**Background**

City parks hold many still ponds and moats that turn green in summer. Few have mains power at the bank. A small water-care company wants to lease park departments a solar-powered floating water purifier that filters and aerates the water unattended. Its first units must reach customers soon, and it expects to place three a year. Two workers in a boat service them.

**Goals**

- Filter at least 40 m³ of pond water a day and blow in at least 90 L/min of air.
- Run 12 hours a day at 500 W from a 24 V supply, also on winter days worth two hours of full sun.
- Keep its solar surface clean between visits.
- Carry two workers with tools, 300 kg together.
- Stay afloat with both aboard if the whole hull floods.
- Stop from a boat alongside.
- Cost no more than €150,000 to build, without moorings.

**Constraints**

- At most 11 m across and 3.2 m above the water, so that it stays low in the view.
- Water depth from 1.8 m, over soft mud that must not be drawn in.
- At most 9 t without water in the plant.
- Loads for the road at most 6 m long and 2.5 m wide. A crane and welders are available at the bank.
- Fresh water, sun, leaves, birds, night frost and wind to 30 m/s.
- Site mooring lines are 12 mm wire with 16 mm shackles.
- In service, the two workers lift nothing heavier than 40 kg.
- Battery ventilation to IEC 62485-2.

## Design

**What the pond and the winter ask**

Twelve hours at 500 W is 6.0 kWh a day. With two hours of full sun and 75% left after losses, I need 6.0 / (2 × 0.75) = 4.0 kW of modules at least. That is a large roof, and it sets the size of the craft.

A single bank facing south is the simplest array. About 31 m² at 30°, 11 m wide, rises 1.4 m and shows the wind a 15 m² back. It also loses the sun whenever the craft yaws on its lines. I choose a round roof that has no heading: 36 modules on a 30° outer slope and 27 on a 9.2° inner one. At 85 W each they give 5.36 kW. Slopes facing every way cost about 8%, so a winter day yields 5.36 × 2 × 0.92 × 0.75 = 7.4 kWh.

The height limit keeps this roof low. Headroom at the deck's edge is only about 0.78 m under the ribs, so the workers kneel. Another metre would put the mast's top at 3.8 m. Instead, a hatch opens over the pump, beside the control cabinet, where they can stand.

**A ring to float on**

A central pontoon of two road-sized blocks, 5 × 6 m together, has a waterplane inertia of only 6 × 5³ / 12 = 62.5 m⁴, and it fills the space where the plant should hang. A ring of 4,370 mm centre radius and 900 mm section has a waterplane inertia of π × 4.37³ × 0.9 = 236 m⁴. Two workers 3.2 m off centre heel it by 300 × 3.2 / 236,000 rad, about a quarter of a degree. The ring also leaves the middle open for the plant.

Road transport sets the segments. Four would be 7.0 m long; six are 4.95 m long and about 1.7 m wide.

Glass fibre or moulded plastic would need moulds nearly 5 m long for 18 segments a year. I press 3 mm 5052 aluminium shells on one shared tool and weld four into each half segment. The longest shell spans 20°, and the tool serves 144 shells a year, which spreads its cost. Steel of the same thickness would add about 1.5 t and take my heavier mass tally past 9 t.

Foam fills most of the lower half: 0.339 m² of section over 27.4 m gives 9.3 m³. Bars across the upper half hold it down.

Eighteen steel straps pass over the float and carry legs to a box-section ring beam. Round the tube they leave 0.6 mm for tape that parts steel from aluminium; at the seam flanges only paint parts them. Anodes sit under water. The leg and dome bolts float 12 mm in their sleeves, because a welded ring this large won't come out exact.

Wind at 30 m/s gives 540 Pa. On about 13 m² with a drag factor of 0.8 it pulls 5.6 kN, which I put on one of three moorings. The eye's two 16 × 8 mm strips then shear at about 22 MPa, against some 205 at yield. Each mooring gusset runs over the strap to the leg, so the pull doesn't bend the strap's foot.

**The floor**

Eight S355 beams, 200 × 100 × 5 mm, run from a hub to the ring. I allow each 5 kN of permanent load at 1.5 m radius, and treat two opposite beams as one 8.9 m span. With both workers over the filter's screw hole, the moment there is 20.8 kN m, or about 155 MPa. Deck plates are 4 mm steel, laser-cut. At three craft a year, cut, folded and sawn parts need no tools of their own.

**Sand that washes itself**

One filter of 0.62 m² would run at about 8 m/h, but the same pump could then wash it no faster. I estimate that the coarsest grains lift at about 14 m/h. Four filters, each 450 mm across, share the flow at 8 m/h. The pump's whole flow at low head, 80 L/min, makes 31 m/h upward through one of them, and 65 L/min still makes 25, so one pump does both jobs. Three-way valves choose which filter is washed. At the full 2.2 bar, the 3 mm stainless shell sees 0.22 × 224 / 3 = 16 MPa.

The wash water falls into one felt bag of about 200 L, which drains from about 30 mm above the pond; with the bag full and two workers aboard, its bottom may just touch the water. A level switch ends the wash when the bag is full, and the service boat sucks it empty.

A fifth valve sends filtered water up the mast to nine flat-fan nozzles. They wet the heads of the upper modules, and the slopes carry the water down.

**Pumps, valves and hatch**

- **Water pump:** 65 L/min at 10 m is 106 W of hydraulic power. At 45% efficiency and 3,000 rpm it needs 0.75 N m, and the motor gives 0.8. That efficiency is my guess, and below 42% the motor falls short, so the maker's curve has to confirm it. It drives directly, in its own water-lubricated bearings.
- **Air pump:** 8 kPa of water and 5 kPa for the membrane, on a 100 mm diaphragm with a 5 mm crank, need 0.51 N m at most. The motor gives 0.7 through two sealed ball bearings.
- **Valves:** pressure loads the ball with about 280 N, some 2 N m of friction at its 35 mm radius. Seat preload adds more and grows with age, so I buy 30 N m. Self-locking gears hold the position, and a quarter turn takes 15 s.
- **Hatch:** 21 kg at about 0.5 m is 100 N m. The 400 N gas strut acts on a 229 mm lever and gives 92, which leaves a light pull at the handle. At 95° the hinge heels stop it and a locking tube props it. Two turn buttons hold it shut by hand.

**Power and wiring**

Sixteen 6 V, 100 Ah lead-acid blocks make 24 V and 400 Ah, or 9.6 kWh. A 12 V, 100 Ah block would weigh about 32 kg at the same energy per kilogram, an awkward lift for someone kneeling; these weigh 16 kg.

Each battery box needs 28 × 0.05 × 12 × 8 × 0.2 = 27 cm² of vent. Its lid has 70 cm² of slots under the roof, and the box has low inlets.

Modules run in strings of three, 52 V and 4.9 A, to three combiner boxes under the roof. All field cables meet at one cabinet. Power and signal leads to the dome and the pump part at keyed plugs; the dome's two earth leads and the spray hose are unscrewed before it is lifted. Hoses carry air to four diffusers. A stop button on a rim post can be reached from a boat.

**Building it and getting back in**

The float segments bolt into a ring on trestles, and the straps go on. The steel frame is welded and painted on the bank, then bolted to the legs. Mains, pump, filters, pipework and electrics follow. The aluminium dome is built aside, lifted on by its lugs and bolted from below. Mast, modules and nets come last.

The pump hangs from its well lid with its screen. Once two plugs are pulled and the step and cross pipe are off, the cradle comes up through the hatch. Filter sand is poured in and sucked out through a separate lid, so the pipes stay put.

**Check against the brief**

- Across: met, 9.9 m of 11. Height above water: met, 2.8 m of 3.2.
- Depth: met. The cradle rods reach 1.37 m down and stay 0.43 m off the bed. Whether any mud is drawn in is to be tested.
- Mass: met. I book 7.2 t; the piece-by-piece tally is nearer 8.0 t, against 9.
- Road loads: met within 6 × 2.5 m. The float segments are 4.95 × 1.7 m, the deck plates 1.99 × 1.88 m.
- Water: to be tested. 65 L/min for 12 hours is 46.8 m³, less the wash time.
- Air: to be tested. The pump is rated at 120 L/min, but its swept volume is only 118.
- Winter running at 24 V and 500 W: to be tested, 7.4 kWh against 6.0. The three chargers, set to 35 A each, pass only about 2.5 kW, so the sun has to come spread over the day. One run without sun takes 63% of the battery, so two dark days will stop it.
- Clean modules: to be tested, chiefly the fans' spread in wind.
- Two workers: met by calculation, at 155 MPa in the beam and about 90 MPa in the longest bearer between beams, where S355 yields at 355. The step under the hatch is for one worker at a time.
- Flooded hull: to be tested. The foam lifts 9.3 t against about 9.0 t with plant water and workers. A full sludge bag adds 0.2 t, so the margin is thin. More foam must go into the upper half, above the bars; how much has to be worked out from the flooded craft's heel with both workers at one edge.
- Wind: the mooring eye holds by calculation; the whole craft is to be tested, once the uplift on the roof's bolts and the hatch's buttons is worked out. The 34 mm eye takes the 16 mm shackle.
- Sun, leaves and birds: to be tested. Nets close the gap under the roof's rim, except for openings about 90 mm wide on either side of each leg, which small birds can pass. The nets must be cut wider, to meet in front of each leg's waist, and notched round its top plate.
- Frost: to be tested. Only the delivery main has a frost drain; whether the pipes above deck empty too is open, and the filters stay full to about 0.9 m above the pond. Where water stays has to be worked out, and drains or lagging added, before release.
- Stop from a boat: met on the hatch's side only, about 0.8 m above the water. A boat elsewhere has to come round, so every third rim post must carry a button, five more in all.
- Lifts: met by estimate, with the pump cradle heaviest at 35 kg.
- Battery ventilation: met for the area of the vents, 70 cm² against 27. The fuses and master switch sit close to the cells, inside the standard's distance to sparking parts, which for a block of three cells is 28.8 × ∛3 × ∛8 × ∛100 = 386 mm. They must move out of each box to a housing beyond that distance, and the unfused leads to it need double insulation.
- Cost: not costed. A priced parts list, with the tool and the work on the bank, has to be set against the €150,000 before release. The shared press tool, cut sheet, sawn sections and catalogue plant help to keep the cost down.

I accept low headroom, and a frame that can't go back on the road once welded. Corrosion where steel meets aluminium stays open: the straps' feet and bolts need insulating strips, sleeves and washers, and the six 1.5 kg anodes have to be sized for a float bonded to bare stainless steel under water.

**Too little foam, and sparks near the cells**

The model that follows doesn't have these changes yet. Foam, battery fuses and switches, stop buttons, frost and corrosion protection, and the costing hold up its release; the wider nets can follow before the first launch.

design.py (build123d, millimetres) builds the pieces and their assembly, and ends with product, the parts list, where each made piece names the folder of its shop programs. Its other words: bodies: what moves as one, the first standing still; joins: how the copies of a body hold; joints: a tree, each at 0 in the pose drawn; stops: copies that meet at the end of a range; loops: pins that close a linkage; cables: drawn only; order: each copy with the way it comes from, and how far; show: about six seconds of the product at work; stands: false if it is held, hung or bolted down; mounted: what a wall, door or bench holds; along: threaded on before the wire is fixed; carries: the load of its use; yearly: how many are made in a year; spec: the ratings, loads, sizes and flows of such a product; drives: what moves each axis; tools: tool points with their payload. Part 1 of 6:

FILE: design.py
"""Floating solar water purifier: a ring float, a dome of 63 solar modules, and a filter and aeration plant under it.

Bearings run about the upright axis from the front (-y) toward +x. Heights (_H) are above the float's seam.
"""

import functools
import math

from build123d import *
from build123d import SkipClean


def sin(degrees):
    return math.sin(math.radians(degrees))


def cos(degrees):
    return math.cos(math.radians(degrees))


def tan(degrees):
    return math.tan(math.radians(degrees))


def circle(radius, count, start=0):
    """Points evenly spaced on a circle."""
    return [(radius * cos(start + 360 * k / count), radius * sin(start + 360 * k / count)) for k in range(count)]


def corners(x, y):
    return [(-x, -y), (x, -y), (x, y), (-x, y)]


def bearings(start, count):
    return [start + 360 * k / count for k in range(count)]


# ---------------------------------------------------------------- sizes

CLEAR = {3: 3.2, 4.2: 4.8, 6: 6.6, 6.3: 7, 8: 9, 10: 11, 12: 13.5, 16: 17.5}  # clearance holes
PILOT = {4.2: 3.3, 6.3: 5}  # holes for tapping screws
EDGE_BREAK = 0.3  # the chamfer round the skins, the hatch and the mast's foot
PITCH = {4: 0.7, 6: 1, 8: 1.25, 10: 1.5, 12: 1.75, 16: 2}
HEXAGON = {8: (13, 5.3, 6.8, 9.2), 10: (16, 6.4, 8.4, 11.4), 12: (18, 7.5, 10.8, 14.4), 16: (24, 10, 14.8, 19.6)}  # flats, head, nut, lock nut
FLANGED = {12: (26, 16, 11.5, 16.1), 16: (34.5, 21, 14.4, 20.3)}  # DIN 6921 and DIN 6926: flange, the head's flats and height, lock nut
FLANGE_BOLTS = {"Seam bolt": (12, 25), "Strap bolt": (12, 30), "Joint bolt": (16, 40), "Leg bolt": (12, 120), "Dome bolt": (12, 110), "Tie screw": (12, 45)}
FLANGE_NUTS = {"Seam nut": 12, "Strap nut": 12, "Joint nut": 16, "Leg nut": 12}
RIVET_NUTS = {"Net nut": (6, 20, 0), "Drop nut": (8, 24, 0), "Tie nut": (12, 32, 0), "Box nut": (6, 14, 1.5)}  # thread, length as set, head
RIVET_HOLE = {6: 9, 8: 11, 12: 16}
WELD_SCREW, WELD_SCREW_HEAD = (10, 30), (22, 4)  # DIN 34817
G_HALF, G_THREE_QUARTERS, PIPE_PITCH, PIPE_THREAD, COUPLING_L = 20.955, 26.441, 1.814, 16, 55  # pipe threads to ISO 228

FLOAT_R, TUBE_R, RISE, FLANGE_W = 4370, 450, 60, 130  # the lower half mirrors the upper
SEGMENTS, BAYS, FLOAT_CLOCK = 6, 18, 4
BAY, HALF_ARC = 360 / BAYS, 180 / SEGMENTS
HALF_SHELLS, SHELL_EDGES = ("Left shell", "Mid shell", "Mid shell", "Right shell"), (0, BAY / 2, HALF_ARC, HALF_ARC + BAY)  # degrees from a joint
SHELL_T, SHELL_BEND, ROOT_GAP = 3, 16, 0.16
SEAM_BOLT_X, STRAP_BOLT_Y = 520, 38
FLANGE_STATIONS = (5.7, 14, 18, 22, 26)  # degrees from a joint
OUTER_BOLTS, INNER_BOLTS = (0.7, *FLANGE_STATIONS), (0.9, *FLANGE_STATIONS)
PORT_ANGLE, PORT_D, PORT_L, PORT_HOLE, PORT_Z = 3, 45, 25, 45.2, RISE + TUBE_R - SHELL_T - 1  # a breather on top of each segment and a drain at its keel
PORT_AT = (FLOAT_R * cos(PORT_ANGLE), FLOAT_R * sin(PORT_ANGLE))
ANODE, ANODE_STRAP, ANODE_R, ANODE_ANGLE = (190, 60, 50), (250, 30, 4), 510, 140  # under water
END_T, END_R, END_BOLT_R, END_BOLTS = 8, 560, 505, (8, 32, 56, 80, 120, 160)
FORMER_T, FORMER_W, FORMER_TIE = 5, 130, 60
FOAM_TOP, FOAM_BAR, SOUNDING_D = 20, (60, 40, 3, 0), 50
FOAM_SIDE, FOAM_LOGS, FOAM_AXIS_R = [(430, FOAM_TOP), (385, -250), (170, -465)], 6, 4347  # billets in each segment
FOAM_SECTION = [(-y, z) for y, z in FOAM_SIDE] + FOAM_SIDE[::-1]

# Straps with their eyes, posts and legs
STRAP_W, STRAP_T, STRAP_BEND, STRAP_REACH = 120, 5, 12, 570
STRAP_R = TUBE_R + 0.6 + STRAP_T  # it bears on 0.6 of tape that parts steel from aluminium; the tape is left off
GUSSET_T, GUSSET_TOE_X, EYE_AT, EYE_D, EYE_HOLE = 8, STRAP_REACH - 5, (466, 200), 64, 34
MOORING_R, MOORING_FLARE = 520, 18  # a mooring gusset's back, and the angle at which it runs out to its toe
POST_D, POST_ANGLE, POST_X, POST_H, POST_BEND, POST_HOLE, POST_HOLES = 25, 56, 340, 1215, 75, 8, (25, 105)
POST_LINE = [(STRAP_R * cos(POST_ANGLE), 0, RISE + STRAP_R * sin(POST_ANGLE)), (POST_X, 0, RISE + POST_X * tan(POST_ANGLE)), (POST_X, 0, POST_H)]
LEG_X, LEG_H, LEG_WAIST_H, LEG_FOOT_X, LEG_WAIST_X, LEG_TOE = 26, 720, 665, 175, 95, 70
LEG_PLATE, LEG_PLATE_X, LEG_BOLT_X, LEG_BOLT_Y, LEG_SLOT, LEG_WASHER = (230, 150, 10), 125, 112, 45, 38, (44, 170, 8)

# Ring beam and guard net. Box sections are (width, height, wall, corner radius)
RING, RING_OUT_R, RING_CLOCK, RING_ARC = (120, 80, 4, 8), 4570, FLOAT_CLOCK + 5, 360 / SEGMENTS
RING_H = LEG_H + LEG_PLATE[2]
RING_IN_R, RING_TOP_H = RING_OUT_R - RING[0], RING_H + RING[1]
SLEEVE_D, SLEEVE_WALL, SLEEVE_HOLE = 42.4, 3.2, 43
SLEEVE_ASIDE = (SLEEVE_HOLE - SLEEVE_D - ROOT_GAP) / 2  # it is tacked against one side of its hole
DOME_BOLT_R, DOME_BOLTS, DOME_WASHER = 4538, (10, 30, 50), (62, 6)
NET_T, NET_H, NET_TOP_H, NET_ARC, NET_PITCH, NET_MESH, NET_GRID, NET_SLIT = 2, 496, 800, 17.6, 30, 26, (46, 8), (34, 120)
NET_SCREW_H, NET_SCREWS = 765, (-BAY / 3, 0, BAY / 3)

# Frame and deck. Their members go by road, and are welded up and painted on the bank, as are the dome's
BEAM, BEAMS, BEAM_IN_R, BEAM_TOP_H, FRAME_CLOCK = (100, 200, 5, 10), 8, 240, 860, FLOAT_CLOCK - 5
HALF_SECTOR = 180 / BEAMS
BEAM_L = math.sqrt(RING_IN_R**2 - (BEAM[0] / 2) ** 2) - BEAM_IN_R
BEAM_CAP_T, BEAM_CAP_SINK, BEAM_CAP_GAP = 4, 3, 1.5
BEARER, INNER_BEARER_R, OUTER_BEARER_R, LANDING_BEARER_R = (50, 100, 3, 6), 1600, 2350, 3150
HUB_D, HUB_T, HUB_HOLE, HUB_COVER_D, HUB_COVER_T, HUB_SCREWS, LEAK_AT = 1000, 10, 400, 520, 6, circle(230, 4), (0, -120)
HUB_COVER_H = BEAM_TOP_H + HUB_T + HUB_COVER_T
DECK_T, DECK_IN_R, DECK_OUT_R, LANDING_R, GEAR_R, RETURN_R, DECK_WAY = 4, 520, 2400, 3260, 1950, 1200, 56
DECK_H, DECK_SEAM = BEAM_TOP_H + DECK_T, 6
TOE_H, TOE_IN, SCUPPER = 100, 12, 40  # toe plates stand in from the deck's edge, and end short of its corners
GUARD_H, GUARD_IN, GUARD_END, GUARD_TUBE = 400, 50, 120, (80, 26.9, 2.6)  # the tube's bend radius, diameter and wall
DECK_EDGE, LANDING_EDGE, SIDE_EDGE = 2 * DECK_OUT_R * tan(HALF_SECTOR), 2 * LANDING_R * tan(HALF_SECTOR), (LANDING_R - DECK_OUT_R) / cos(HALF_SECTOR)
HANDLE_SPAN, HANDLE_H, HANDLE_TUBE = 140, 70, (32, 16, 2)

# The pump's well lies under the hatch, between two bearers
WELL_D, WELL_WALL, WELL_Y, WELL_LID_D, WELL_LID_T, WELL_SCREWS, WELL_HANDLE_X = 270, 4, -330, 360, 6, circle(160, 4, 45), 135
WELL_X, WELL_BEARER_R, WELL_BORE = LANDING_BEARER_R - (BEARER[0] + WELL_D) / 2, LANDING_BEARER_R - BEARER[0] - WELL_D, WELL_D - 2 * WELL_WALL
WELL_FLANGE_T, WELL_TONGUE, HANGER, HANGER_BELOW, HANGER_HOLE = HUB_COVER_H - DECK_H, 120, (90, 140), 45, 54

# Dome
KNEE_R, KNEE_H, OUTER_SLOPE, INNER_SLOPE, SKIN_T, SKIN_GAP = 3385, 1565, 30, 9.2, 3, 1
OUTER_FACETS, INNER_FACETS = 36, 18
OUTER_HALF, INNER_HALF = 180 / OUTER_FACETS, 180 / INNER_FACETS
OUTER_FROM, OUTER_TO, CREASE_R, INNER_EDGE_R = 18, 1380, 4, 3410
EAVE, EAVE_OUT_R = (70, 60, 4, 0), 4590
EAVE_SLEEVE_D, EAVE_HOLE, EAVE_TAP, EAVE_TAP_DRILL = 22, 22.2, 34, 10.2
KNEE_RING, KNEE_RING_R, KNEE_RING_TOP_H, RIB = (60, 80, 3, 0), 3380, 1545, (50, 80, 3, 0)
CROWN_R, CROWN_SIDES, CROWN_T, CROWN_W, CROWN_BEND, CROWN_TOP_H = 942, 9, 8, 100, 48, 1945
CROWN_HALF, CROWN_ARC = 180 / CROWN_SIDES, 120
DISH_H, DISH_T, DISH_FLAT_R, DISH_SLOPE, DISH_BEND, DISH_SLIT, DISH_HOLE = 1790, 4, 350, 9, 6, 4, 560
LUG, LUG_R, LUG_HOLE, LUG_CORNER = (70, 95, 12), 3462, 28, 20
OUTER_RIB, LUG_TONGUE, LUG_PLAY, LUG_BEAD = (*RIB[:2], 4, 0), RIB[1] + 10, 0.2, 5  # each lug passes plumb through its rib
RAIL_BEARING, RAIL_D, RAIL_R, RAIL_L, RAIL_POST, RAIL_POSTS = -105, 22, 3590, 1100, (22, 58), (10, 190, 870, 1080)
RAIL_OFF = 14
# A hatch over the cabinet, at the head of the hand rail
HATCH_BEARING, HATCH_L, STIFFENER, STIFFENER_L, STIFFENER_Y = -100, 1290, (30, 30, 2, 0), 1100, 200
HINGE_RS, HINGE_RISE, HINGE_T, HINGE_PLAY, HINGE_FOOT, HINGE_HEEL, HINGE_BORE = (2250, 3100), 20, 8, 0.5, 70, (35, 15), 10.5
LATCH_XS, LATCH_OFF, BOSS_D, BOSS_H, BUTTON, BUTTON_TAIL, BUTTON_HOLE = (-1100, -200), 35, 30, 14, (130, 30, 8), 45, 8.5
WASHER_GAP = 0.6  # set with the button's screw, which threadlocker then holds
BUTTON_STOP_D, GRIP_L, GRIP_POSTS, GRIP_X, GRIP_OFF = 12, 200, (20, 180), -300, 140
HATCH_OPEN, STAY_R, STAY_FOOT, STAY_HEAD = 95, 2200, Vector(150, -210), Vector(650, -140)  # the stay's pins, across and above the hinge line
STAY_SHUT = STAY_HEAD - STAY_FOOT
STAY_OPEN = STAY_HEAD.rotate(Axis.Z, HATCH_OPEN) - STAY_FOOT
STAY_STROKE = round(STAY_OPEN.length - STAY_SHUT.length, 2)
STAY_D, STAY_BORE, STAY_ROD_D, STAY_EYE, STAY_TANG, STAY_TUBE_L, STAY_GLAND, STAY_LUG_R = 22, 19, 10, (22, 10.2), 35, 420, 15, 18
STAY_FEET, STAY_ARCH = (206, 240, 612, 720), STIFFENER[1] + 4  # where the lug's two feet begin and end, each beside a stiffener
LOCK_D, LOCK_WALL, LOCK_FROM = 28, 1.5, STAY_TANG + 0.15
LOCK_L = STAY_OPEN.length - STAY_TANG - STAY_TUBE_L - LOCK_FROM - 1
LOCK_SWING = round(math.degrees(((LOCK_D - STAY_ROD_D) / 2 - LOCK_WALL) / LOCK_L), 2)
ROOF_VENT, ROOF_VENT_NECK, ROOF_VENT_X = (110, 65), 70, -1720

# Solar modules and lamps
MODULE_L, MODULE_W, MODULE_T, MODULE_RIM, GLASS_SINK = 1200, 540, 10, 18, 2
CELL, CELL_CORNER, CELL_PITCH, CELL_GRID, CELL_T, RIBBON = 120, 15, (128, 126), (9, 4), 1, 3
MODULE_SCREWS = corners(MODULE_L / 2 - 9, 130)
JUNCTION, JUNCTION_X, JUNCTION_PLAY = (110, 80, 22), -470, 20
OUTER_MODULE_X, LOWER_MODULE_X, UPPER_MODULE_X = 760, -610, -1816  # centres, down the slope from the knee
LAMP_D, LAMP_BASE_H, LENS_D, LENS_H, LAMP_STEM, LAMP_HOLE, RIM_LAMP_X, CROWN_LAMP_X = 56, 24, 46, 38, (20, 18), 20.3, 1290, -1860
EDGE_STRIP, EDGE_STRIP_X = (30, 245, 8), 1345

# Mast: DN100 pipe, with the spray ring that washes the modules
MAST_D, MAST_WALL, MAST_TOP_H, CAP_D, CAP_T = 114.3, 3, 2630, 380, 12
FOOT_D, FOOT_T, CROWN_FLANGE_T, FOOT_SCREWS = 660, 8, 12, circle(310, CROWN_SIDES, CROWN_HALF)  # the screws lie between the spray arms
MAST_L, MAST_HOLE_DOWN = MAST_TOP_H - CAP_T - DISH_H - FOOT_T, 90
SUN_SENSOR_X, AIR_PROBE_X = -95, 115
CAP_TAPS = [(SUN_SENSOR_X, 0), (AIR_PROBE_X, 0)]
SPRAY_R, SPRAY_D, SPRAY_WALL, SPRAY_H, SPRAY_SEAM, SPRAY_ARC = 270, 32, 3, 2225, 90, 359.9
ARMS, ARM_D, ARM_WALL, ARM_L, ARM_DROOP, ARM_SINK, SPOKE_D = 9, 20, 3, 410, 8, 6, 20
ARM_END, ARM_DIP, ARM_BEND = 55, 18, 50  # the end aims its fan at the head of the upper modules
ARM_AIM = Vector(sin(ARM_DIP), 0, cos(ARM_DIP))
ARM_LINE = [Vector(), Vector(0, 0, ARM_L - ARM_END), Vector(0, 0, ARM_L - ARM_END) + ARM_AIM * ARM_END]
FEED_D, FEED_WALL, FEED_X, FEED_BEND, FEED_LOW_H = 21.3, 2.6, 88, 66, 1760
ARM_HOLE, FEED_HOLE = 20.2, 21.5
FEED_LINE = [(FEED_X, 0, FEED_LOW_H - SPRAY_H), (FEED_X, 0, 0), (SPRAY_R - SPRAY_D / 2 + ARM_SINK + 2, 0, 0)]
SPOKE_L = SPRAY_R - SPRAY_D / 2 - MAST_D / 2 - 0.1
NOZZLE_D, NOZZLE_L, NOZZLE_NOSE, NOZZLE_TIP, NOZZLE_THREAD, NOZZLE_BORE, FINE_PITCH = 26, 44, 12, 12, 20, 28, 1.5
JET_D, JET_SHORT, JET_POINT, VEE_DEEP, VEE_ANGLE = 6, 2, 140, 4, 60

GROMMET_D, GROMMET_BORE, SMALL_GROMMET_D, SMALL_GROMMET_BORE, GROMMET_L, GROMMET_RIM, GROMMET_GRIP = 18, 12, 14, 5, 14, 3, 0.6

# Pump, DN40 with a G 1 1/2 outlet, in its cradle and screen
PUMP_D, MOTOR_L, PUMP_L, PUMP_H, PUMP_SHAFT, OUTLET_D, OUTLET_PITCH, OUTLET_DEEP = 100, 185, 593, -1400, 14, 47.8, 2.309, 20
STAGES, STAGE_PITCH, INTAKE_L, BUSH, BUSH_ZS = 6, 48, 55, (26, 18), (6, 160)
SCREEN_D, SCREEN_T, SCREEN_L, SLOT, SLOT_PITCH, SLOT_GRID = 240, 1.5, 520, (4, 80), (25, 95), (29, 5)
SCREEN_END_D, SCREEN_END_T, ROD_R, ROD_L, CABLE_X = WELL_BORE - 10, 8, 105, 2340, 95
CRADLE_RODS = circle(ROD_R, 4, 45)
WELL_LID_H, ROOF_H = HUB_COVER_H + WELL_LID_T, PUMP_H + SCREEN_L
ROD_TOP_H, WELL_L = WELL_LID_H + 18, BEAM_TOP_H - ROOF_H + 30
SEAM_Z = ROD_L - ROD_TOP_H

# Four sand filters, for the 2.2 bar of the pump's full head. They filter downward at 8 m/h. The whole flow washes one at a time
# upward at 31 m/h, over twice what floats its coarsest grains, and the bed swells by 260 of its 500 of freeboard
TANK_R, TANK_D, TANK_T, TANK_L, TANK_WAY = 1270, 450, 3, 1200, 474
BOWL_DEEP, BOWL_FLAT_R, BOWL_CROWN, BOWL_BEND = 110, 25, 450, 70
BOWL_TURN = math.degrees(math.asin((TANK_D / 2 - TANK_T - BOWL_BEND - BOWL_FLAT_R) / (BOWL_CROWN - BOWL_BEND)))
FLOOR_D, FLOOR_T, FLOOR_HOLE, FLOOR_RINGS, MESH_D, MESH_T, MEDIA_L = 464, 10, 10, ((70, 6), (130, 12), (185, 18)), 430, 1, 700
TANK_FLANGE_D, TANK_FLANGE_T, INLET_X, OUTLET_X, MOUTH_X, MOUTH_D = 510, 20, -170, -70, 120, 180
TANK_LID_D, TANK_LID_T, GASKET_T, GASKET_SET, LID_SCREWS, LID_TAP, LID_DRILL = 260, 8, 3, 2.5, circle(112, 8, 22.5), 12, (6.8, 14.5)
TIE_OFF, TIE_HOLE, EAR_W = 27, 16, 70
TIE_Y = (TANK_R * sin(HALF_SECTOR) - TIE_OFF) / cos(HALF_SECTOR)
TANK_TIES = [(0, side * TIE_Y) for side in (1, -1)]
BEAM_TIES = [(TANK_R * cos(HALF_SECTOR) + TIE_Y * sin(HALF_SECTOR) - BEAM_IN_R, side * TIE_OFF) for side in (1, -1)]
TANK_TOP_H, FLOOR_H = DECK_H + TANK_FLANGE_T, DECK_H - TANK_L - FLOOR_T
TANK_LID_H = TANK_TOP_H + GASKET_SET + TANK_LID_T
AIR_VENT_AT, DIP_AT, DIP_TUBE, DIP_LOW_H, DIP_TOP_H = (-30, -110), (-30, 110), (26.9, 2.6), FLOOR_H - BOWL_DEEP + 20, TANK_TOP_H + 60
DIP_L, DIP_HOLE = DIP_TOP_H - DIP_LOW_H, DIP_TUBE[0] + 0.2
DISTRIBUTOR_D, DISTRIBUTOR_L, DISTRIBUTOR_SLOT, DISTRIBUTOR_SLOTS = 64, 130, (6, 100), 12

# Pipework: PVC-U d50 (DN40) in ISO 727 solvent sockets
PIPE_D, PIPE_WALL, SOCKET_D, SOCKET, FITTING_D, ELBOW_Z, SPIGOT_Z, WATERWAY, PIPE_WAY = 50, 2.4, 50.2, 31, 61, 26, 63, 40, 54
BULKHEAD_D, BULKHEAD_PITCH, BULKHEAD_UP, BULKHEAD_DOWN, BULKHEAD_NUT, ADAPTOR_Z = 66, 3, 11, 14, 16, 14
NIPPLE_L, OUT_H, RETURN_LOW_H, DOWN_PAST, WASH_H, SPOUT = 105, 1300, -150, 40, 615, 12
LOOP_Y = 500  # the delivery main steps aside by this and back: its two legs take up 5 of thermal movement
FEED_H, CROSS_H = [seat + BULKHEAD_UP + NIPPLE_L + ELBOW_Z for seat in (TANK_TOP_H, WELL_LID_H)]
DELIVERY_H = HUB_COVER_H - BULKHEAD_DOWN - NIPPLE_L - ELBOW_Z
MANIFOLD_W, MANIFOLD_T, GAUGE_X, GAUGE_STUD, THROAT, SOCKET_LEAD = 140, 110, 24, 24, 36, 1
MANIFOLD_Z, MANIFOLD_AXIS = MANIFOLD_W / 2 - SOCKET, FEED_H - (HUB_COVER_H + BULKHEAD_UP + NIPPLE_L - SOCKET)
VALVE_Z, VALVE_SIDE_Z, BALL_D, STEM_D, VALVE_NECK, ACTUATOR, ACTUATOR_X = 55, 70, 70, 16, 70, (150, 100, 110), 25
VALVE_R, DRAIN_Y = TANK_R + INLET_X - ELBOW_Z - NIPPLE_L - VALVE_Z, VALVE_SIDE_Z + NIPPLE_L + ELBOW_Z
SPRAY_VALVE_H, TAIL_L = OUT_H + MANIFOLD_AXIS - SOCKET + NIPPLE_L + VALVE_Z, 70
DRAIN_R, DRAIN_TURN = math.hypot(VALVE_R, DRAIN_Y), math.degrees(math.atan2(DRAIN_Y, VALVE_R))
SPOUT_H = WASH_H - MANIFOLD_AXIS + SOCKET - SPIGOT_Z

# All four filters wash into one bag of 200 L. It hangs in a hopper under the hatch, below the spout and clear of it
HOPPER_X, HOPPER_END_X, HOPPER_Y, HOPPER_L, HOPPER_T, SPOUT_WALL_T = OUTER_BEARER_R + BEARER[0] / 2, WELL_BEARER_R - BEARER[0] / 2, -260, 1200, 4, 5
BAG_SEAT_H, BAG_SEAT_RIM, SPOUT_HOLE, SPOUT_GRIP, LEVEL_Y, LEVEL_H = 470, 8, 60, 1.5, 150, 505
HOPPER_DEEP, HOPPER_W = BEAM_TOP_H - BAG_SEAT_H, HOPPER_END_X - HOPPER_X
BAG, BAG_CORNER, BAG_T, BAG_RIM, BAG_PLAY = (352, 1156, 510), 40, 2, (14, 8), 3
BAG_WAY = [side + 2 * (BAG_RIM[0] + BAG_PLAY) for side in BAG[:2]]
BAG_X = DECK_OUT_R + BAG_WAY[0] / 2
TRAP_LAP, TRAP_T, TRAP_GRIP, TRAP_GRIP_Y, TRAP_RIB_L = 16, 6, (110, 28), 500, BAG_WAY[1] - 2 * BAG_PLAY

# Pipe supports: posts of angle with U-bolts, a seat under each backwash valve, and a step over the cross pipe
ANGLE, ANGLE_GAUGE, ANGLE_PAST, U_BOLT_R, U_BOLT_LEG, U_BOLT_THREAD = (50, 5), 30, 55, 30, 45, 25
HUB_POST_R, DECK_POST_R, RETURN_POST_R, UNDER_POST_RS = 340, 700, 660, (700, 1300)
POST_PIPES = {  # how far each post's pipes lie from its foot
    "Hub post": [h - BEAM_TOP_H - HUB_T for h in (FEED_H, OUT_H)],
    "Deck post": [h - DECK_H for h in (FEED_H, OUT_H)],
    "Return post": [SPRAY_VALVE_H - DECK_H],
    "Under post": [BEAM_TOP_H - h for h in (DELIVERY_H, SPOUT_H)],
}
VALVE_STAND, VALVE_STAND_L = (80, 120, 4, 8), 80
STEP_W, STEP_T, STEP_H, STEP_SPAN, STEP_Y, STEP_FOOT, STEP_BEND = 220, 8, 225, 680, -225, 90, 12
STEP_BOLTS = corners(70, STEP_SPAN / 2 + 65)

PIPE_L = {
    "Nipple": NIPPLE_L,
    "Riser": WELL_LID_H - BULKHEAD_DOWN - (PUMP_H + PUMP_L + ADAPTOR_Z),
    "Cross pipe": -WELL_Y - 2 * ELBOW_Z,
    "Cross leg": NIPPLE_L + WELL_LID_T,
    "Delivery pipe": WELL_X / 2 - 2 * ELBOW_Z,
    "Expansion leg": LOOP_Y - 2 * ELBOW_Z,
    "Feed pipe": VALVE_R - VALVE_Z - MANIFOLD_Z,
    "Down pipe": TANK_TOP_H - BULKHEAD_DOWN - FLOOR_H + DOWN_PAST,
    "Drain pipe": FEED_H - WASH_H - 2 * ELBOW_Z,
    "Wash pipe": DRAIN_R - ELBOW_Z - MANIFOLD_Z,
    "Wash main": HOPPER_X + SPOUT_WALL_T + SPOUT - ELBOW_Z,
    "Stand pipe": OUT_H - ELBOW_Z - TANK_TOP_H - BULKHEAD_UP,
    "Collector pipe": TANK_R + OUTLET_X - ELBOW_Z - MANIFOLD_Z,
    "Return pipe": RETURN_R - ELBOW_Z - VALVE_SIDE_Z,
    "Outfall pipe": SPRAY_VALVE_H - ELBOW_Z - RETURN_LOW_H,
}

# Aeration: 3/4 inch drop pipes, and a pump of 100 bore and 10 stroke
DROP_R, DROP_D, DROP_WALL, DROP_BEND, DROP_PLATE, DROP_SCREW_X = 2700, 26.9, 2.6, 80, (130, 140, 6), 45
BEAM_MID_H = BEAM_TOP_H - BEAM[1] / 2
DROP_LINE = [(160, 0, 930 - BEAM_MID_H), (0, 0, 930 - BEAM_MID_H), (0, 0, -900 - BEAM_MID_H), (-250, 0, -900 - BEAM_MID_H)]
DIFFUSER_D, DIFFUSER_L = 65, 750
AIR_BOLTS, AIR_FOOT_T, AIR_AXIS_Z, AIR_BORE, AIR_THROW, AIR_PIN, AIR_BEARING, AIR_BEARING_YS = corners(90, 130), 12, 90, 100, 5, 12, (15, 35, 11), (-21, 119)
AIR_CRANK_Y, AIR_HEAD_Z, AIR_STUB_X, AIR_STUB_YS = -50, 215, 150, (-104, -68, -32, 4)

# Battery boxes and cabinet
BOX, BOX_T, BOX_BEND, BOX_CORNER_GAP, BOX_BOLTS = (600, 800, 150), 1.5, 2, 0.2, corners(240, 340)
LID_DEEP, LID_LAP, LID_PLAY, LID_SCREW_X = 150, 20, RIVET_NUTS["Box nut"][2], 200
LID = (BOX[0] + 2 * (BOX_T + LID_PLAY), BOX[1] + 2 * (BOX_T + LID_PLAY), LID_DEEP)
SEAT_W, SEAT_T, SEAT_GAP, SEAL_T, SEAL_SET, LID_HANDLE_Y, HIGH_VENT_Z = 12, 3, 0.05, 6, 4, 340, 35
FAN, FAN_HOLE, FAN_DEEP, FAN_X, FAN_Z, FAN_SCREW_X = (132, 106, 10), 92, 38, 120, 68, 57
STATION, STATION_PLATE, STATION_H, STATION_POST = (80, 130, 60), (100, 180, 4), 740, 12  # on the post at the foot of the hand rail
BATTERY, STRING, POLE_Y, POLE_H = (194, 170, 205), 4, 48, 18  # two strings of four 6 V blocks in each box: a block of 16 kg is carried in one hand
STRING_XS, BLOCK_YS = (BATTERY[0] / 2, -BATTERY[0] / 2), [(k - (STRING - 1) / 2) * BATTERY[1] for k in range(STRING)]
END_POLE_Y = BLOCK_YS[-1] + POLE_Y
CLAMP, CLAMP_L, CLAMP_ROD_Y, CLAMP_ROD_L = (40, 10), 760, 362, 250
CLAMP_RODS = [(0, -CLAMP_ROD_Y), (0, CLAMP_ROD_Y)]
BATTERY_FRAME, BATTERY_PLAY, POLE_W, POLE_TAP, POLE_FUSE_H = (580, 764, 6), 4, 24, 12, 22
BATTERY_LEAD_XS, BATTERY_LEAD_Y, BATTERY_LEAD_Z, VENT, VENT_PITCH, VENTS, VENT_Z = (205, -240), 335, 70, (6, 50), 40, 12, 85
CHASSIS = (560, 760, 3)
CHASSIS_Z = BOX_T + HEXAGON[10][2] + CHASSIS[2]
ENTRY, ENTRY_Z, ENTRY_PITCH, ENTRY_SCREW_Y = (44, 632, 10), 45, 24, 306
SWITCH_D, SWITCH_Y, SWITCH_Z, SWITCH_L = 22, 85, 85, 45
UNIT_TAB, UNIT_TAB_T = 16, 3
UNITS = {  # size, and places on the chassis
    "Charge controller": ((190, 130, 70), [(160, -170), (160, 0), (160, 170)]),
    "Pump controller": ((170, 170, 90), [(-35, -175)]),
    "Contactor": ((66, 66, 70), [(-70, 0)]),
    "Main fuse": ((40, 100, 40), [(20, 5)]),
    "Earth fault breaker": ((100, 56, 75), [(-40, 320)]),
    "Terminal strip": ((44, 578, 50), [(-160, 0)]),  # a hand's width from the cable entry
}
SECTOR_BOX, SECTOR_BOX_R = (120, 220, 80), 1350
BOARD, BOARD_AT, BOARD_HOLES, STANDOFF = (110, 170, 1.6), (-38, 175), [(x, y) for x in (-34, 34) for y in (-70, 0, 70)], (4.2, 12)
PLUG_H, BOARD_PLUGS = 10, [(-47, -56), (-47, 10), (47, -50), (47, 20)]  # both supplies and the pump's fault contact, valves, run lines and lamps, sensors
FIELD = {"trunk 1": 14, "trunk 2": 14, "trunk 3": 14, "battery 1 plus": 12, "battery 1 minus": 12, "battery 2 plus": 12, "battery 2 minus": 12,
         "air pump": 10, "valve 1": 7, "valve 2": 7, "valve 3": 7, "valve 4": 7, "level switch": 5, "valve 5": 7, "stop station": 7, "gauge 1": 5, "gauge 2": 5, "leak switch": 5,
         "earth": 9, "lamps": 7, "sun sensor": 5, "air probe": 5, "dry-run probe": 5, "pump": 12}  # cables that enter the cabinet, with their diameters
ENTRY_Y = {name: (k - (len(FIELD) - 1) / 2) * ENTRY_PITCH for k, name in enumerate(FIELD)}

# Every lead to the dome and to the pump's cradle parts at a keyed plug, on a plate that stands on the deck
PLUGGED = [("trunk 1", "trunk 2", "trunk 3"), ("lamps", "sun sensor", "air probe"), ("dry-run probe", "pump")]
POWER_LEADS = (*PLUGGED[0], "pump")
PANEL_H, JACK_Z, JACK_PITCH, JACK_D, JACK_BACK, JACK_FLANGE, JACK_NOSE, JACK_NUT, CABLE_PLUG = 120, 75, 64, 32, 22, (42, 4), (28, 16), (38, 7), (38, 70)
JACK_INSERT_D, JACK_KEY = 20, 3

# Mast, dome, float segments and cabinet are each bonded to the welded frame, which carries a bare plate under water
EARTH_BOSS, EARTH_LUG, EARTH_BARREL, EARTH_PLATE, EARTH_PLATE_H, BOND_ANGLE = (30, 20), (18, 2), (12, 40), (260, 500, 4), -600, 100
DOWN_LEAD_BEARINGS, DOWN_LEAD_R, MAST_BOSS_R = (-110, -80), 310, 140

UP = (Align.CENTER, Align.CENTER, Align.MIN)
DOWN = (Align.CENTER, Align.CENTER, Align.MAX)


# ---------------------------------------------------------------- shared features


def holes(points, diameter):
    """Round holes in the sketch that is open."""
    with Locations(*points):
        Circle(diameter / 2, mode=Mode.SUBTRACT)


def drill(at, along, diameter, depth):
    """A hole from a point along a direction, in the part that is open."""
    with Locations(Plane(at, z_dir=along)):
        Cylinder(diameter / 2, depth, align=UP, mode=Mode.SUBTRACT)


def boss(at, along, diameter, length):
    """A round boss from a point along a direction, on the part that is open."""
    with Locations(Plane(at, z_dir=along)):
        Cylinder(diameter / 2, length, align=UP)


def turned(*outline):
    """A half section of (radius, z) points, revolved onto the part that is open."""
    with BuildSketch(Plane.XZ) as section:
        Polygon(*outline, align=None)
    revolve(Plane.XZ * section.sketch_local, Axis.Z)


def box_section(width, height, wall, radius):
    with BuildSketch() as section:
        if radius:
            RectangleRounded(width, height, radius)
            RectangleRounded(width - 2 * wall, height - 2 * wall, radius - wall, mode=Mode.SUBTRACT)
        else:
            Rectangle(width, height)
            Rectangle(width - 2 * wall, height - 2 * wall, mode=Mode.SUBTRACT)
    return section.sketch


def box_tube(section, length, start=(0, 0), end=(0, 0)):
    """Box tube along x from 0. Each end is cut at a mitre (across y) and a bevel (across z)."""
    with BuildPart() as tube:
        extrude(Plane.YZ.offset(-section[1]) * box_section(*section), length + 2 * section[1])
        split(bisect_by=Plane((0, 0, 0), z_dir=(1, -tan(start[0]), -tan(start[1]))), keep=Keep.TOP)
        split(bisect_by=Plane((length, 0, 0), z_dir=(1, -tan(end[0]), -tan(end[1]))), keep=Keep.BOTTOM)
    return tube.part


def round_tube(diameter, wall, length):
    """Tube or, without a wall, bar along z from 0."""
    with BuildPart() as tube:
        with BuildSketch():
            Circle(diameter / 2)
            if wall:
                holes([(0, 0)], diameter - 2 * wall)
        extrude(amount=length)
    return tube.part


def bent_tube(line, radius, diameter, wall):
    with BuildPart() as tube:
        with BuildLine() as path:
            FilletPolyline(*line, radius=radius)
        with BuildSketch(Plane(line[0], z_dir=Vector(line[1]) - Vector(line[0]))):
            Circle(diameter / 2)
            if wall:
                holes([(0, 0)], diameter - 2 * wall)
        sweep(path=path.wire())
    return tube.part


def bow_line(span, height):
    """Two legs and a bar along x."""
    return [(-span / 2, 0, 0), (-span / 2, 0, height), (span / 2, 0, height), (span / 2, 0, 0)]


def make_handle():
    return bent_tube(bow_line(HANDLE_SPAN, HANDLE_H), *HANDLE_TUBE)


def threaded_tube(line, radius, diameter, wall, major, both=False):
    """A bent tube with a pipe thread at its start, or at both ends."""
    with BuildPart() as tube:
        add(bent_tube(line, radius, diameter, wall))
        with Locations(*[Plane(end, z_dir=Vector(inner) - Vector(end)) for end, inner in (line[:2], line[:-3:-1])[: 1 + both]]):
            add(round_tube(major + 4, 2, PIPE_THREAD + 2), mode=Mode.SUBTRACT)
    return tube.part


def rolled_arc(section, radius):
    """A sixth of a ring of box tube, about the origin."""
    with BuildPart() as arc:
        revolve(Plane.XZ * Pos(radius, 0) * box_section(*section), Axis.Z, RING_ARC)
    return arc.part


def hump(radius, top, reach, bend, bottom=-30):
    """All that lies under a profile of the float: a round crown, upright sides and a flange each way."""
    with BuildSketch() as section:
        with BuildLine():
            Polyline((-radius, RISE), (-radius, top), (-reach, top), (-reach, bottom), (reach, bottom), (reach, top), (radius, top), (radius, RISE))
            ThreePointArc((radius, RISE), (0, RISE + radius), (-radius, RISE))
        make_face()
        fillet([v for v in section.vertices() if abs(abs(v.X) - radius) < 0.01 and abs(v.Y - top) < 0.01], bend)
    return section.sketch


# ---------------------------------------------------------------- float

# Seam bolts from a joint to the middle of its segment: radius, degrees from its joint, sideways offset, and whether a strap lies under the head
SEAM_BOLTS = [(FLOAT_R + side * SEAM_BOLT_X, angle, 0, False) for side, angles in ((1, OUTER_BOLTS), (-1, INNER_BOLTS)) for angle in angles]
SEAM_BOLTS += [(FLOAT_R + side * SEAM_BOLT_X, angle, way * STRAP_BOLT_Y, True) for side in (1, -1) for angle, way in ((BAY / 2, -1), (BAY / 2, 1), (HALF_ARC, -1))]
SEAM_HOLES = [(r * cos(angle) - y * sin(angle), r * sin(angle) + y * cos(angle)) for r, angle, y, _ in SEAM_BOLTS]
END_HOLES = [(END_BOLT_R * cos(angle), RISE + END_BOLT_R * sin(angle)) for angle in END_BOLTS]


def shell_arc(k):
    return SHELL_EDGES[k + 1] - SHELL_EDGES[k]


def shell_holes(k):
    """The seam holes of the k-th shell from a joint, in its own coordinates."""
    points = [Vector(xy).rotate(Axis.Z, -SHELL_EDGES[k]) for xy in SEAM_HOLES]
    return [p for p in points if 0 < p.Y < p.X * tan(shell_arc(k))]


def float_shell(k):
    """The k-th shell from a joint, about the ring's axis."""
    with BuildPart() as shell:
        with BuildSketch(Plane.XZ):
            with Locations((FLOAT_R, 0)):
                add(hump(TUBE_R, SHELL_T, TUBE_R + FLANGE_W, SHELL_BEND))
                add(hump(TUBE_R - SHELL_T, 0, TUBE_R + FLANGE_W, SHELL_BEND + SHELL_T), mode=Mode.SUBTRACT)
        revolve(axis=Axis.Z, revolution_arc=shell_arc(k))
        split(bisect_by=Plane.XZ.offset(-ROOT_GAP / 2 if k else -END_T), keep=Keep.BOTTOM)
        split(bisect_by=Plane.XZ.rotated((0, 0, shell_arc(k))).offset(ROOT_GAP / 2), keep=Keep.TOP)
        with Locations(*shell_holes(k)):
            Cylinder(CLEAR[12] / 2, 3 * SHELL_T, mode=Mode.SUBTRACT)
    return shell.part


def make_left_shell():
    """The only shell with a port."""
    with BuildPart() as shell:
        add(float_shell(0))
        drill((*PORT_AT, PORT_Z), (0, 0, 1), PORT_HOLE, PORT_L)
    return shell.part


def make_right_shell():
    with BuildPart() as shell:
        mirror(float_shell(0), about=Plane.XZ.rotated((0, 0, shell_arc(0) / 2)))
    return shell.part


def make_mid_shell():
    return float_shell(1)


def make_end_plate():
    """Bulkhead and raised joint flange in one."""
    with BuildPart() as plate:
        with BuildSketch():
            with BuildLine():
                Polyline((-END_R, RISE), (-END_R, 0), (END_R, 0), (END_R, RISE))
                ThreePointArc((END_R, RISE), (0, RISE + END_R), (-END_R, RISE))
            make_face()
            holes(END_HOLES, CLEAR[16])
        extrude(amount=END_T)
    return plate.part


def make_former():
    """Inside the upper shell, under a strap: it spreads the leg's load."""
    inside, foot = TUBE_R - SHELL_T - 0.05, FOAM_TOP + 2
    with BuildPart() as former:
        with BuildSketch():
            for radius, low, mode in ((inside, foot, Mode.ADD), (inside - FORMER_W, foot + FORMER_TIE, Mode.SUBTRACT)):
                with BuildSketch(mode=mode):
                    with Locations((0, RISE)):
                        Circle(radius)
                    split(bisect_by=Plane.XZ.offset(-low), keep=Keep.BOTTOM)
        extrude(amount=FORMER_T)
    return former.part


def make_port_boss():
    """Tapped G 3/4. Through it a segment is leak-tested, sounded and pumped out."""
    return round_tube(PORT_D, (PORT_D - G_THREE_QUARTERS) / 2, PORT_L)


def make_drain_plug():
    with BuildPart() as plug:
        Cylinder(G_THREE_QUARTERS / 2, PIPE_THREAD, align=DOWN)
        with BuildSketch():
            RegularPolygon(18, 6, major_radius=False)
        extrude(amount=10)
    return plug.part


def make_breather():
    """Its membrane passes air and holds back water, so that the sun puts no pressure on the seam."""
    with BuildPart() as breather:
        add(make_drain_plug())
        Cylinder(16, 20, align=UP)
        drill((0, 0, 16), (0, 0, -1), 14, 16 + PIPE_THREAD)
        drill((-16, 0, 14), (1, 0, 0), 3, 32)
    return breather.part


def make_anode():
    with BuildPart() as anode:
        Box(*ANODE, align=UP)
        chamfer(anode.edges().group_by(Axis.Z)[-1], 10)
        Box(*ANODE_STRAP, align=UP)
    return anode.part


FOAM_HALF = HALF_ARC / FOAM_LOGS
FOAM_L = 2 * FOAM_AXIS_R * tan(FOAM_HALF)
BILLETS = [Rot(0, 0, HALF_ARC) * Pos(END_T / sin(HALF_ARC), 0) * Rot(0, 0, (2 * k + 1) * FOAM_HALF - HALF_ARC) * Pos(FOAM_AXIS_R, 0) * Rot(0, 0, 90) for k in range(FOAM_LOGS)]
SOUNDING_AT = (BILLETS[0].inverse() * Pos(*PORT_AT, FOAM_TOP)).position
FOAM_BAR_R = FLOAT_R - TUBE_R + SHELL_T
FOAM_BAR_L = math.sqrt((FLOAT_R + TUBE_R - SHELL_T) ** 2 - (FOAM_BAR[0] / 2) ** 2) - FOAM_BAR_R - ROOT_GAP


def make_foam_core():
    """A billet of closed-cell foam, mitred at both ends. The billets, 9.3 m3 in all, carry the craft and its workers with every segment flooded."""
    with BuildPart() as core:
        with BuildSketch(Plane.YZ):
            Polygon(*FOAM_SECTION, align=None)
        extrude(amount=FOAM_L, both=True)
        for side in (1, -1):
            split(bisect_by=Plane((side * FOAM_L / 2, 0, 0), z_dir=(side, tan(FOAM_HALF), 0)), keep=Keep.BOTTOM)
    return core.part


def make_sounding_core():
    """The billet under the port, with a well by which a dip tape or a hose reaches the bilge."""
    with BuildPart() as core:
        add(make_foam_core())
        drill(SOUNDING_AT, (0, 0, -1), SOUNDING_D, 2 * TUBE_R)
    return core.part


def make_foam_bar():
    """Across the upper half, over each billet: it holds the foam down, and takes its lift in a flooded segment."""
    return box_tube(FOAM_BAR, FOAM_BAR_L)


def strap_outside():
    return hump(STRAP_R, SHELL_T + STRAP_T, STRAP_REACH, STRAP_BEND)


def make_strap():
    with BuildPart() as strap:
        with BuildSketch(Plane.XZ):
            add(strap_outside())
            add(hump(STRAP_R - STRAP_T, SHELL_T, STRAP_REACH, STRAP_BEND + STRAP_T), mode=Mode.SUBTRACT)
        extrude(amount=STRAP_W / 2, both=True)
        with Locations(*corners(SEAM_BOLT_X, STRAP_BOLT_Y)):
            Hole(CLEAR[12] / 2, 4 * STRAP_T)
    return strap.part


def make_eye_gusset():
    """Stiffens a strap's foot. The eye takes a 16 mm shackle for one leg of a towing bridle."""
    with BuildPart() as gusset:
        with BuildSketch():
            Polygon((TUBE_R - 30, SHELL_T + STRAP_T), (GUSSET_TOE_X, SHELL_T + STRAP_T), (EYE_AT[0] - 10, EYE_AT[1]), (TUBE_R - 30, EYE_AT[1]), align=None)
            with Locations(EYE_AT):
                Circle(EYE_D / 2)
            holes([EYE_AT], EYE_HOLE)
            add(strap_outside(), mode=Mode.SUBTRACT)
        extrude(amount=GUSSET_T)
    return gusset.part


def make_mooring_gusset():
    """Its eye takes a 16 mm mooring shackle. It runs over the strap's inner side to the leg, so that the pull bends neither strap nor seam"""
    foot = SHELL_T + STRAP_T
    with BuildPart() as gusset:
        with BuildSketch():
            with Locations((0, RISE)):
                Circle(MOORING_R)
            Polygon((0, foot), (GUSSET_TOE_X, foot), (MOORING_R * cos(MOORING_FLARE), RISE + MOORING_R * sin(MOORING_FLARE)), align=None)
            with Locations((-LEG_X, foot)):
                Rectangle(LEG_X + STRAP_REACH, LEG_H, align=Align.MIN, mode=Mode.INTERSECT)
            holes([EYE_AT], EYE_HOLE)
            add(strap_outside(), mode=Mode.SUBTRACT)
        extrude(amount=GUSSET_T)
    return gusset.part


def make_post():
    """Guard post, cross-drilled for two wires."""
    with BuildPart() as post:
        add(bent_tube(POST_LINE, POST_BEND, POST_D, 0))
        chamfer([end.edge() for end in post.faces().filter_by(GeomType.PLANE)], 1)
        for down in POST_HOLES:
            drill((POST_X, -POST_D, POST_H - down), (0, 1, 0), POST_HOLE, 2 * POST_D)
    return post.part


def make_leg_rib():
    foot = RISE + math.sqrt(STRAP_R**2 - LEG_X**2)
    with BuildPart() as rib:
        with BuildSketch():
            side = [(STRAP_W / 2 - 4, foot), (STRAP_W / 2 - 4, foot + 15), (16, LEG_WAIST_H), (STRAP_W / 2, LEG_H - 10), (STRAP_W / 2, LEG_H)]
            Polygon(*side, *[(-x, y) for x, y in reversed(side)], align=None)
        extrude(amount=GUSSET_T)
    return rib.part


def make_leg_web():
    """Its toe runs down the strap and braces the post's foot."""
    back, front = LEG_X + GUSSET_T, LEG_PLATE_X + LEG_PLATE[0] / 2 - 15
    toe = [(r * cos(POST_ANGLE) - POST_D / 2 * sin(POST_ANGLE), RISE + r * sin(POST_ANGLE) + POST_D / 2 * cos(POST_ANGLE)) for r in (STRAP_R - 30, STRAP_R + LEG_TOE)]
    with BuildPart() as web:
        with BuildSketch():
            Polygon((back, TUBE_R), *toe, (LEG_FOOT_X, RISE + TUBE_R), (LEG_WAIST_X, LEG_WAIST_H - 25), (front, LEG_H - 10), (front, LEG_H), (back, LEG_H), align=None)
            add(strap_outside(), mode=Mode.SUBTRACT)
        extrude(amount=GUSSET_T)
    return web.part


def make_leg_plate():
    """Its slots take up 13 each way across the ring; the sleeves take 12 each way along it."""
    with BuildPart() as plate:
        with BuildSketch():
            RectangleRounded(*LEG_PLATE[:2], 10)
            with Locations(*[(LEG_BOLT_X - LEG_PLATE_X, side * LEG_BOLT_Y) for side in (1, -1)]):
                SlotOverall(LEG_SLOT, CLEAR[12], mode=Mode.SUBTRACT)
        extrude(amount=LEG_PLATE[2])
    return plate.part


# ---------------------------------------------------------------- frame

ARC_LEGS = [(FLOAT_CLOCK - RING_CLOCK) % BAY + BAY * k for k in range(BAYS // SEGMENTS)]
LEG_HOLES = [((FLOAT_R + LEG_BOLT_X) * cos(a) - y * sin(a), (FLOAT_R + LEG_BOLT_X) * sin(a) + y * cos(a)) for a in ARC_LEGS for y in (-LEG_BOLT_Y, LEG_BOLT_Y)]
DOME_HOLES = [(DOME_BOLT_R * cos(a), DOME_BOLT_R * sin(a)) for a in DOME_BOLTS]

NET_TAPS = [(leg - BAY / 2 + off) % RING_ARC for leg in ARC_LEGS for off in NET_SCREWS]
NET_TAP_Z = NET_SCREW_H - RING_H - RING[1] / 2
BEARER_ENDS = (-HALF_SECTOR, 0), (HALF_SECTOR, 0)
DROP_TAPS = [DROP_R - BEAM_IN_R + side * DROP_SCREW_X for side in (1, -1)]


def make_ring_beam():
    with BuildPart() as arc:
        add(rolled_arc(RING, RING_OUT_R - RING[0] / 2))
        with Locations(*LEG_HOLES, *DOME_HOLES):
            Cylinder(SLEEVE_HOLE / 2, 2 * RING[1], mode=Mode.SUBTRACT)
        for a in NET_TAPS:
            drill(((RING_OUT_R + 1) * cos(a), (RING_OUT_R + 1) * sin(a), NET_TAP_Z), (-cos(a), -sin(a), 0), RIVET_HOLE[6], 3 * RING[2])
    return arc.part


def make_beam_sleeve():
    """Keeps a bolt from crushing the box section. The bolt floats 12 each way in it, for what float, frame and dome differ in size."""
    return round_tube(SLEEVE_D, SLEEVE_WALL, RING[1])


def make_leg_washer():
    """Bridges a leg's two sleeves wherever the bolts stand in them, and is narrow enough to lie beside the eave."""
    with BuildPart() as washer:
        with BuildSketch():
            RectangleRounded(*LEG_WASHER[:2], 6)
            holes([(0, -LEG_BOLT_Y), (0, LEG_BOLT_Y)], CLEAR[12])
        extrude(amount=LEG_WASHER[2])
    return washer.part


def make_dome_washer():
    return round_tube(DOME_WASHER[0], (DOME_WASHER[0] - CLEAR[12]) / 2, DOME_WASHER[1])


def radial_beam(tie, drop_taps):
    """Drilled for rivet nuts: on top for a filter's tie, on its side for an air drop."""
    with BuildPart() as beam:
        add(box_tube(BEAM, BEAM_L))
        drill((*tie, BEAM[1] / 2), (0, 0, -1), RIVET_HOLE[12], 2 * BEAM[2])
        for x in drop_taps:
            drill((x, BEAM[0] / 2, 0), (0, -1, 0), RIVET_HOLE[8], 2 * BEAM[2])
    return beam.part


def make_drop_beam():
    return radial_beam(BEAM_TIES[0], DROP_TAPS)


def make_radial_beam():
    return radial_beam(BEAM_TIES[1], [])


def make_beam_cap():
    """Keeps damp out of a beam. It stands on the lower wall, with a root gap to the other three."""
    with BuildPart() as cap:
        with BuildSketch():
            RectangleRounded(BEAM[1] - 2 * BEAM[2] - BEAM_CAP_GAP, BEAM[0] - 2 * (BEAM[2] + BEAM_CAP_GAP), BEAM[3] - BEAM[2])
        extrude(amount=BEAM_CAP_T)
    return cap.part


def bearer_length(radius):
    return 2 * (radius * tan(HALF_SECTOR) - BEAM[0] / 2 / cos(HALF_SECTOR))


def make_inner_bearer():
    return box_tube(BEARER, bearer_length(INNER_BEARER_R), *BEARER_ENDS)


def make_outer_bearer():
    return box_tube(BEARER, bearer_length(OUTER_BEARER_R), *BEARER_ENDS)


def make_landing_bearer():
    return box_tube(BEARER, bearer_length(LANDING_BEARER_R), *BEARER_ENDS)


def make_well_bearer():
    return box_tube(BEARER, bearer_length(WELL_BEARER_R), *BEARER_ENDS)


def make_well_tube():
    """Guides the cradle, and takes the side load of waves and towing at the screen's roof."""
    return round_tube(WELL_D, WELL_WALL, WELL_L)


def make_well_flange():
    """Tapped for the well lid. The delivery pipe goes under the deck through its tongue."""
    with BuildPart() as flange:
        with BuildSketch():
            Circle(WELL_LID_D / 2 + 5)
            SlotCenterPoint((0, -WELL_Y / 2), (0, -WELL_Y), WELL_TONGUE)
            holes([(0, 0)], WELL_D)
            holes([(0, -WELL_Y)], BULKHEAD_D + 1)
            holes(WELL_SCREWS, 10)
        extrude(amount=WELL_FLANGE_T)
    return flange.part


def make_pipe_hanger():
    """Carries the delivery pipe under a bearer. The pipe's axis is at the origin."""
    with BuildPart() as hanger:
        with BuildSketch():
            with Locations((0, HANGER[1] / 2 - HANGER_BELOW)):
                RectangleRounded(*HANGER, 10)
            holes([(0, (HANGER_HOLE - PIPE_D) / 2)], HANGER_HOLE)
        extrude(amount=DECK_T)
    return hanger.part


def make_hub_plate():
    with BuildPart() as plate:
        with BuildSketch():
            Circle(HUB_D / 2)
            holes([(0, 0)], HUB_HOLE)
            holes(HUB_SCREWS, 10)
        extrude(amount=HUB_T)
    return plate.part


def make_hub_cover():
    with BuildPart() as cover:
        with BuildSketch():
            Circle(HUB_COVER_D / 2)
            holes([(0, 0)], BULKHEAD_D + 1)
            holes(HUB_SCREWS, CLEAR[10])
            holes([LEAK_AT], 12)
        extrude(amount=HUB_COVER_T)
    return cover.part


def deck_outline(inner, outer, seam=0):
    """From the middle of one beam to the middle of the next, less a gap for the weld."""
    side = [(r, r * tan(HALF_SECTOR) - seam) for r in (inner, outer)]
    with BuildSketch() as outline:
        Polygon(*[(x, -y) for x, y in side], *reversed(side), align=None)
    return outline.sketch


def make_landing():
    """The floor under the hatch."""
    with BuildPart() as landing:
        with BuildSketch():
            add(deck_outline(DECK_OUT_R, LANDING_R))
            holes([(WELL_X, WELL_Y)], WELL_BORE)
            holes([(WELL_X, 0)], BULKHEAD_D + 1)
            holes([(WELL_X + x, STEP_Y + y) for x, y in STEP_BOLTS], CLEAR[10])
            with Locations((BAG_X, HOPPER_Y)):
                Rectangle(*BAG_WAY, mode=Mode.SUBTRACT)
        extrude(amount=DECK_T)
    return landing.part


def make_deck_plate():
    """Every plate takes a box or the air pump."""
    with BuildPart() as deck:
        with BuildSketch():
            add(deck_outline(DECK_IN_R, DECK_OUT_R))
            with Locations((GEAR_R, 0)):
                holes(BOX_BOLTS + AIR_BOLTS, CLEAR[10])
                holes(CLAMP_RODS, CLEAR[8])
            holes([(RETURN_R, 0)], DECK_WAY)
        extrude(amount=DECK_T)
    return deck.part


def make_filter_deck():
    """Closes the floor between two deck plates, round a filter and its drain pipe."""
    with BuildPart() as deck:
        with BuildSketch():
            add(deck_outline(DECK_IN_R, DECK_OUT_R, DECK_SEAM))
            with Locations((TANK_R, 0)):
                holes([(0, 0)], TANK_WAY)
                holes(TANK_TIES, TIE_HOLE)
            holes([(VALVE_R, DRAIN_Y)], DECK_WAY)
        extrude(amount=DECK_T)
    return deck.part


def toe_plate(edge):
    with BuildPart() as plate:
        with BuildSketch() as outline:
            Rectangle(round(edge) - 2 * SCUPPER, TOE_H, align=(Align.CENTER, Align.MIN))
            fillet(outline.vertices().group_by(Axis.Y)[-1], 20)
        extrude(amount=DECK_T)
    return plate.part


def make_toe_plate():
    return toe_plate(DECK_EDGE)


def make_landing_toe_plate():
    return toe_plate(LANDING_EDGE)


def make_side_toe_plate():
    return toe_plate(SIDE_EDGE)


def guard_line(edge):
    return bow_line(round(edge) - 2 * GUARD_END, GUARD_H)


def make_guard_rail():
    return bent_tube(guard_line(DECK_EDGE), *GUARD_TUBE)


def make_landing_rail():
    return bent_tube(guard_line(LANDING_EDGE), *GUARD_TUBE)


def make_side_rail():
    return bent_tube(guard_line(SIDE_EDGE), *GUARD_TUBE)


def make_guard_net():
    """Keeps birds and leaves out from under the dome. The slit passes a joint flange."""
    step = math.degrees(NET_PITCH / RING_OUT_R)
    with BuildPart() as net:
        with BuildSketch(Plane.XZ.rotated((0, 0, -NET_ARC / 2))):
            with Locations((RING_OUT_R, 0)):
                Rectangle(NET_T, NET_TOP_H - NET_H, align=Align.MIN)
        revolve(axis=Axis.Z, revolution_arc=NET_ARC)
        with Locations(*[Rot(0, 0, (i - (NET_GRID[0] - 1) / 2) * step) * Pos(RING_OUT_R, 0, (j + 0.6) * NET_PITCH) for i in range(NET_GRID[0]) for j in range(NET_GRID[1])]):
            Box(10, NET_MESH, NET_MESH, mode=Mode.SUBTRACT)
        with Locations((RING_OUT_R, 0, 0)):
            Box(10, NET_SLIT[0], 2 * NET_SLIT[1], mode=Mode.SUBTRACT)
        for a in NET_SCREWS:
            drill(((RING_OUT_R - 1) * cos(a), (RING_OUT_R - 1) * sin(a), NET_SCREW_H - NET_H), (cos(a), sin(a), 0), CLEAR[6], 3 * NET_T)
    return net.part


# ---------------------------------------------------------------- dome
# A facet's x runs down its slope from the knee, and its outer face is z = 0.


def half_width(x, slope, half):
    return (KNEE_R + x * cos(slope)) * tan(half)


def fold(slope, half):
    """By how much each facet falls away from the ridge between two."""
    return math.degrees(math.asin(sin(slope) * sin(half)))


def splay(slope, half):
    """The angle between a facet's side and its middle line."""
    return math.degrees(math.atan(cos(slope) * tan(half)))


def ridge_slope(slope, half):
    return math.degrees(math.atan(tan(slope) * cos(half)))


def ridge_height(radius, slope, half):
    return KNEE_H - (radius * cos(half) - KNEE_R) * tan(slope)


def rib_sink(slope, half):
    """From the ridge down to the top of the rib, on whose edges the skins lie."""
    return (SKIN_T + RIB[0] / 2 * sin(fold(slope, half))) / cos(fold(slope, half))


OUTER, INNER = (OUTER_SLOPE, OUTER_HALF), (INNER_SLOPE, INNER_HALF)
OUTER_RIB_R = (KNEE_RING_R + KNEE_RING[0] / 2, math.sqrt((EAVE_OUT_R - EAVE[0]) ** 2 - (RIB[0] / 2) ** 2))
INNER_RIB_R = ((CROWN_R + CROWN_T) / cos(INNER_HALF), math.sqrt((KNEE_RING_R - KNEE_RING[0] / 2) ** 2 - (RIB[0] / 2) ** 2))
OUTER_RIB_L, INNER_RIB_L = [(r[1] - r[0]) / cos(ridge_slope(*tier)) for r, tier in ((OUTER_RIB_R, OUTER), (INNER_RIB_R, INNER))]
OUTER_RIB_ENDS = [(0, -ridge_slope(*OUTER))] * 2  # plumb cuts
CROWN_MITRE = math.degrees(math.atan(tan(INNER_HALF) / cos(ridge_slope(*INNER))))
LEFT_RIB_ENDS, RIGHT_RIB_ENDS = [[(mitre, -ridge_slope(*INNER)) for mitre in (side * CROWN_MITRE, 0)] for side in (-1, 1)]
SECTOR_BOX_X = (SECTOR_BOX_R - INNER_RIB_R[0]) / cos(ridge_slope(*INNER))
SECTOR_PILOTS = [SECTOR_BOX_X + side * (SECTOR_BOX[1] + UNIT_TAB) / 2 for side in (1, -1)]
LUG_X = (LUG_R * cos(OUTER_HALF) - KNEE_R) / cos(OUTER_SLOPE)
LUG_LEAN = tan(ridge_slope(*OUTER))
LUG_RIB_X = (LUG_R - OUTER_RIB_R[0]) / cos(ridge_slope(*OUTER)) - (rib_sink(*OUTER) + RIB[1] / 2) * LUG_LEAN
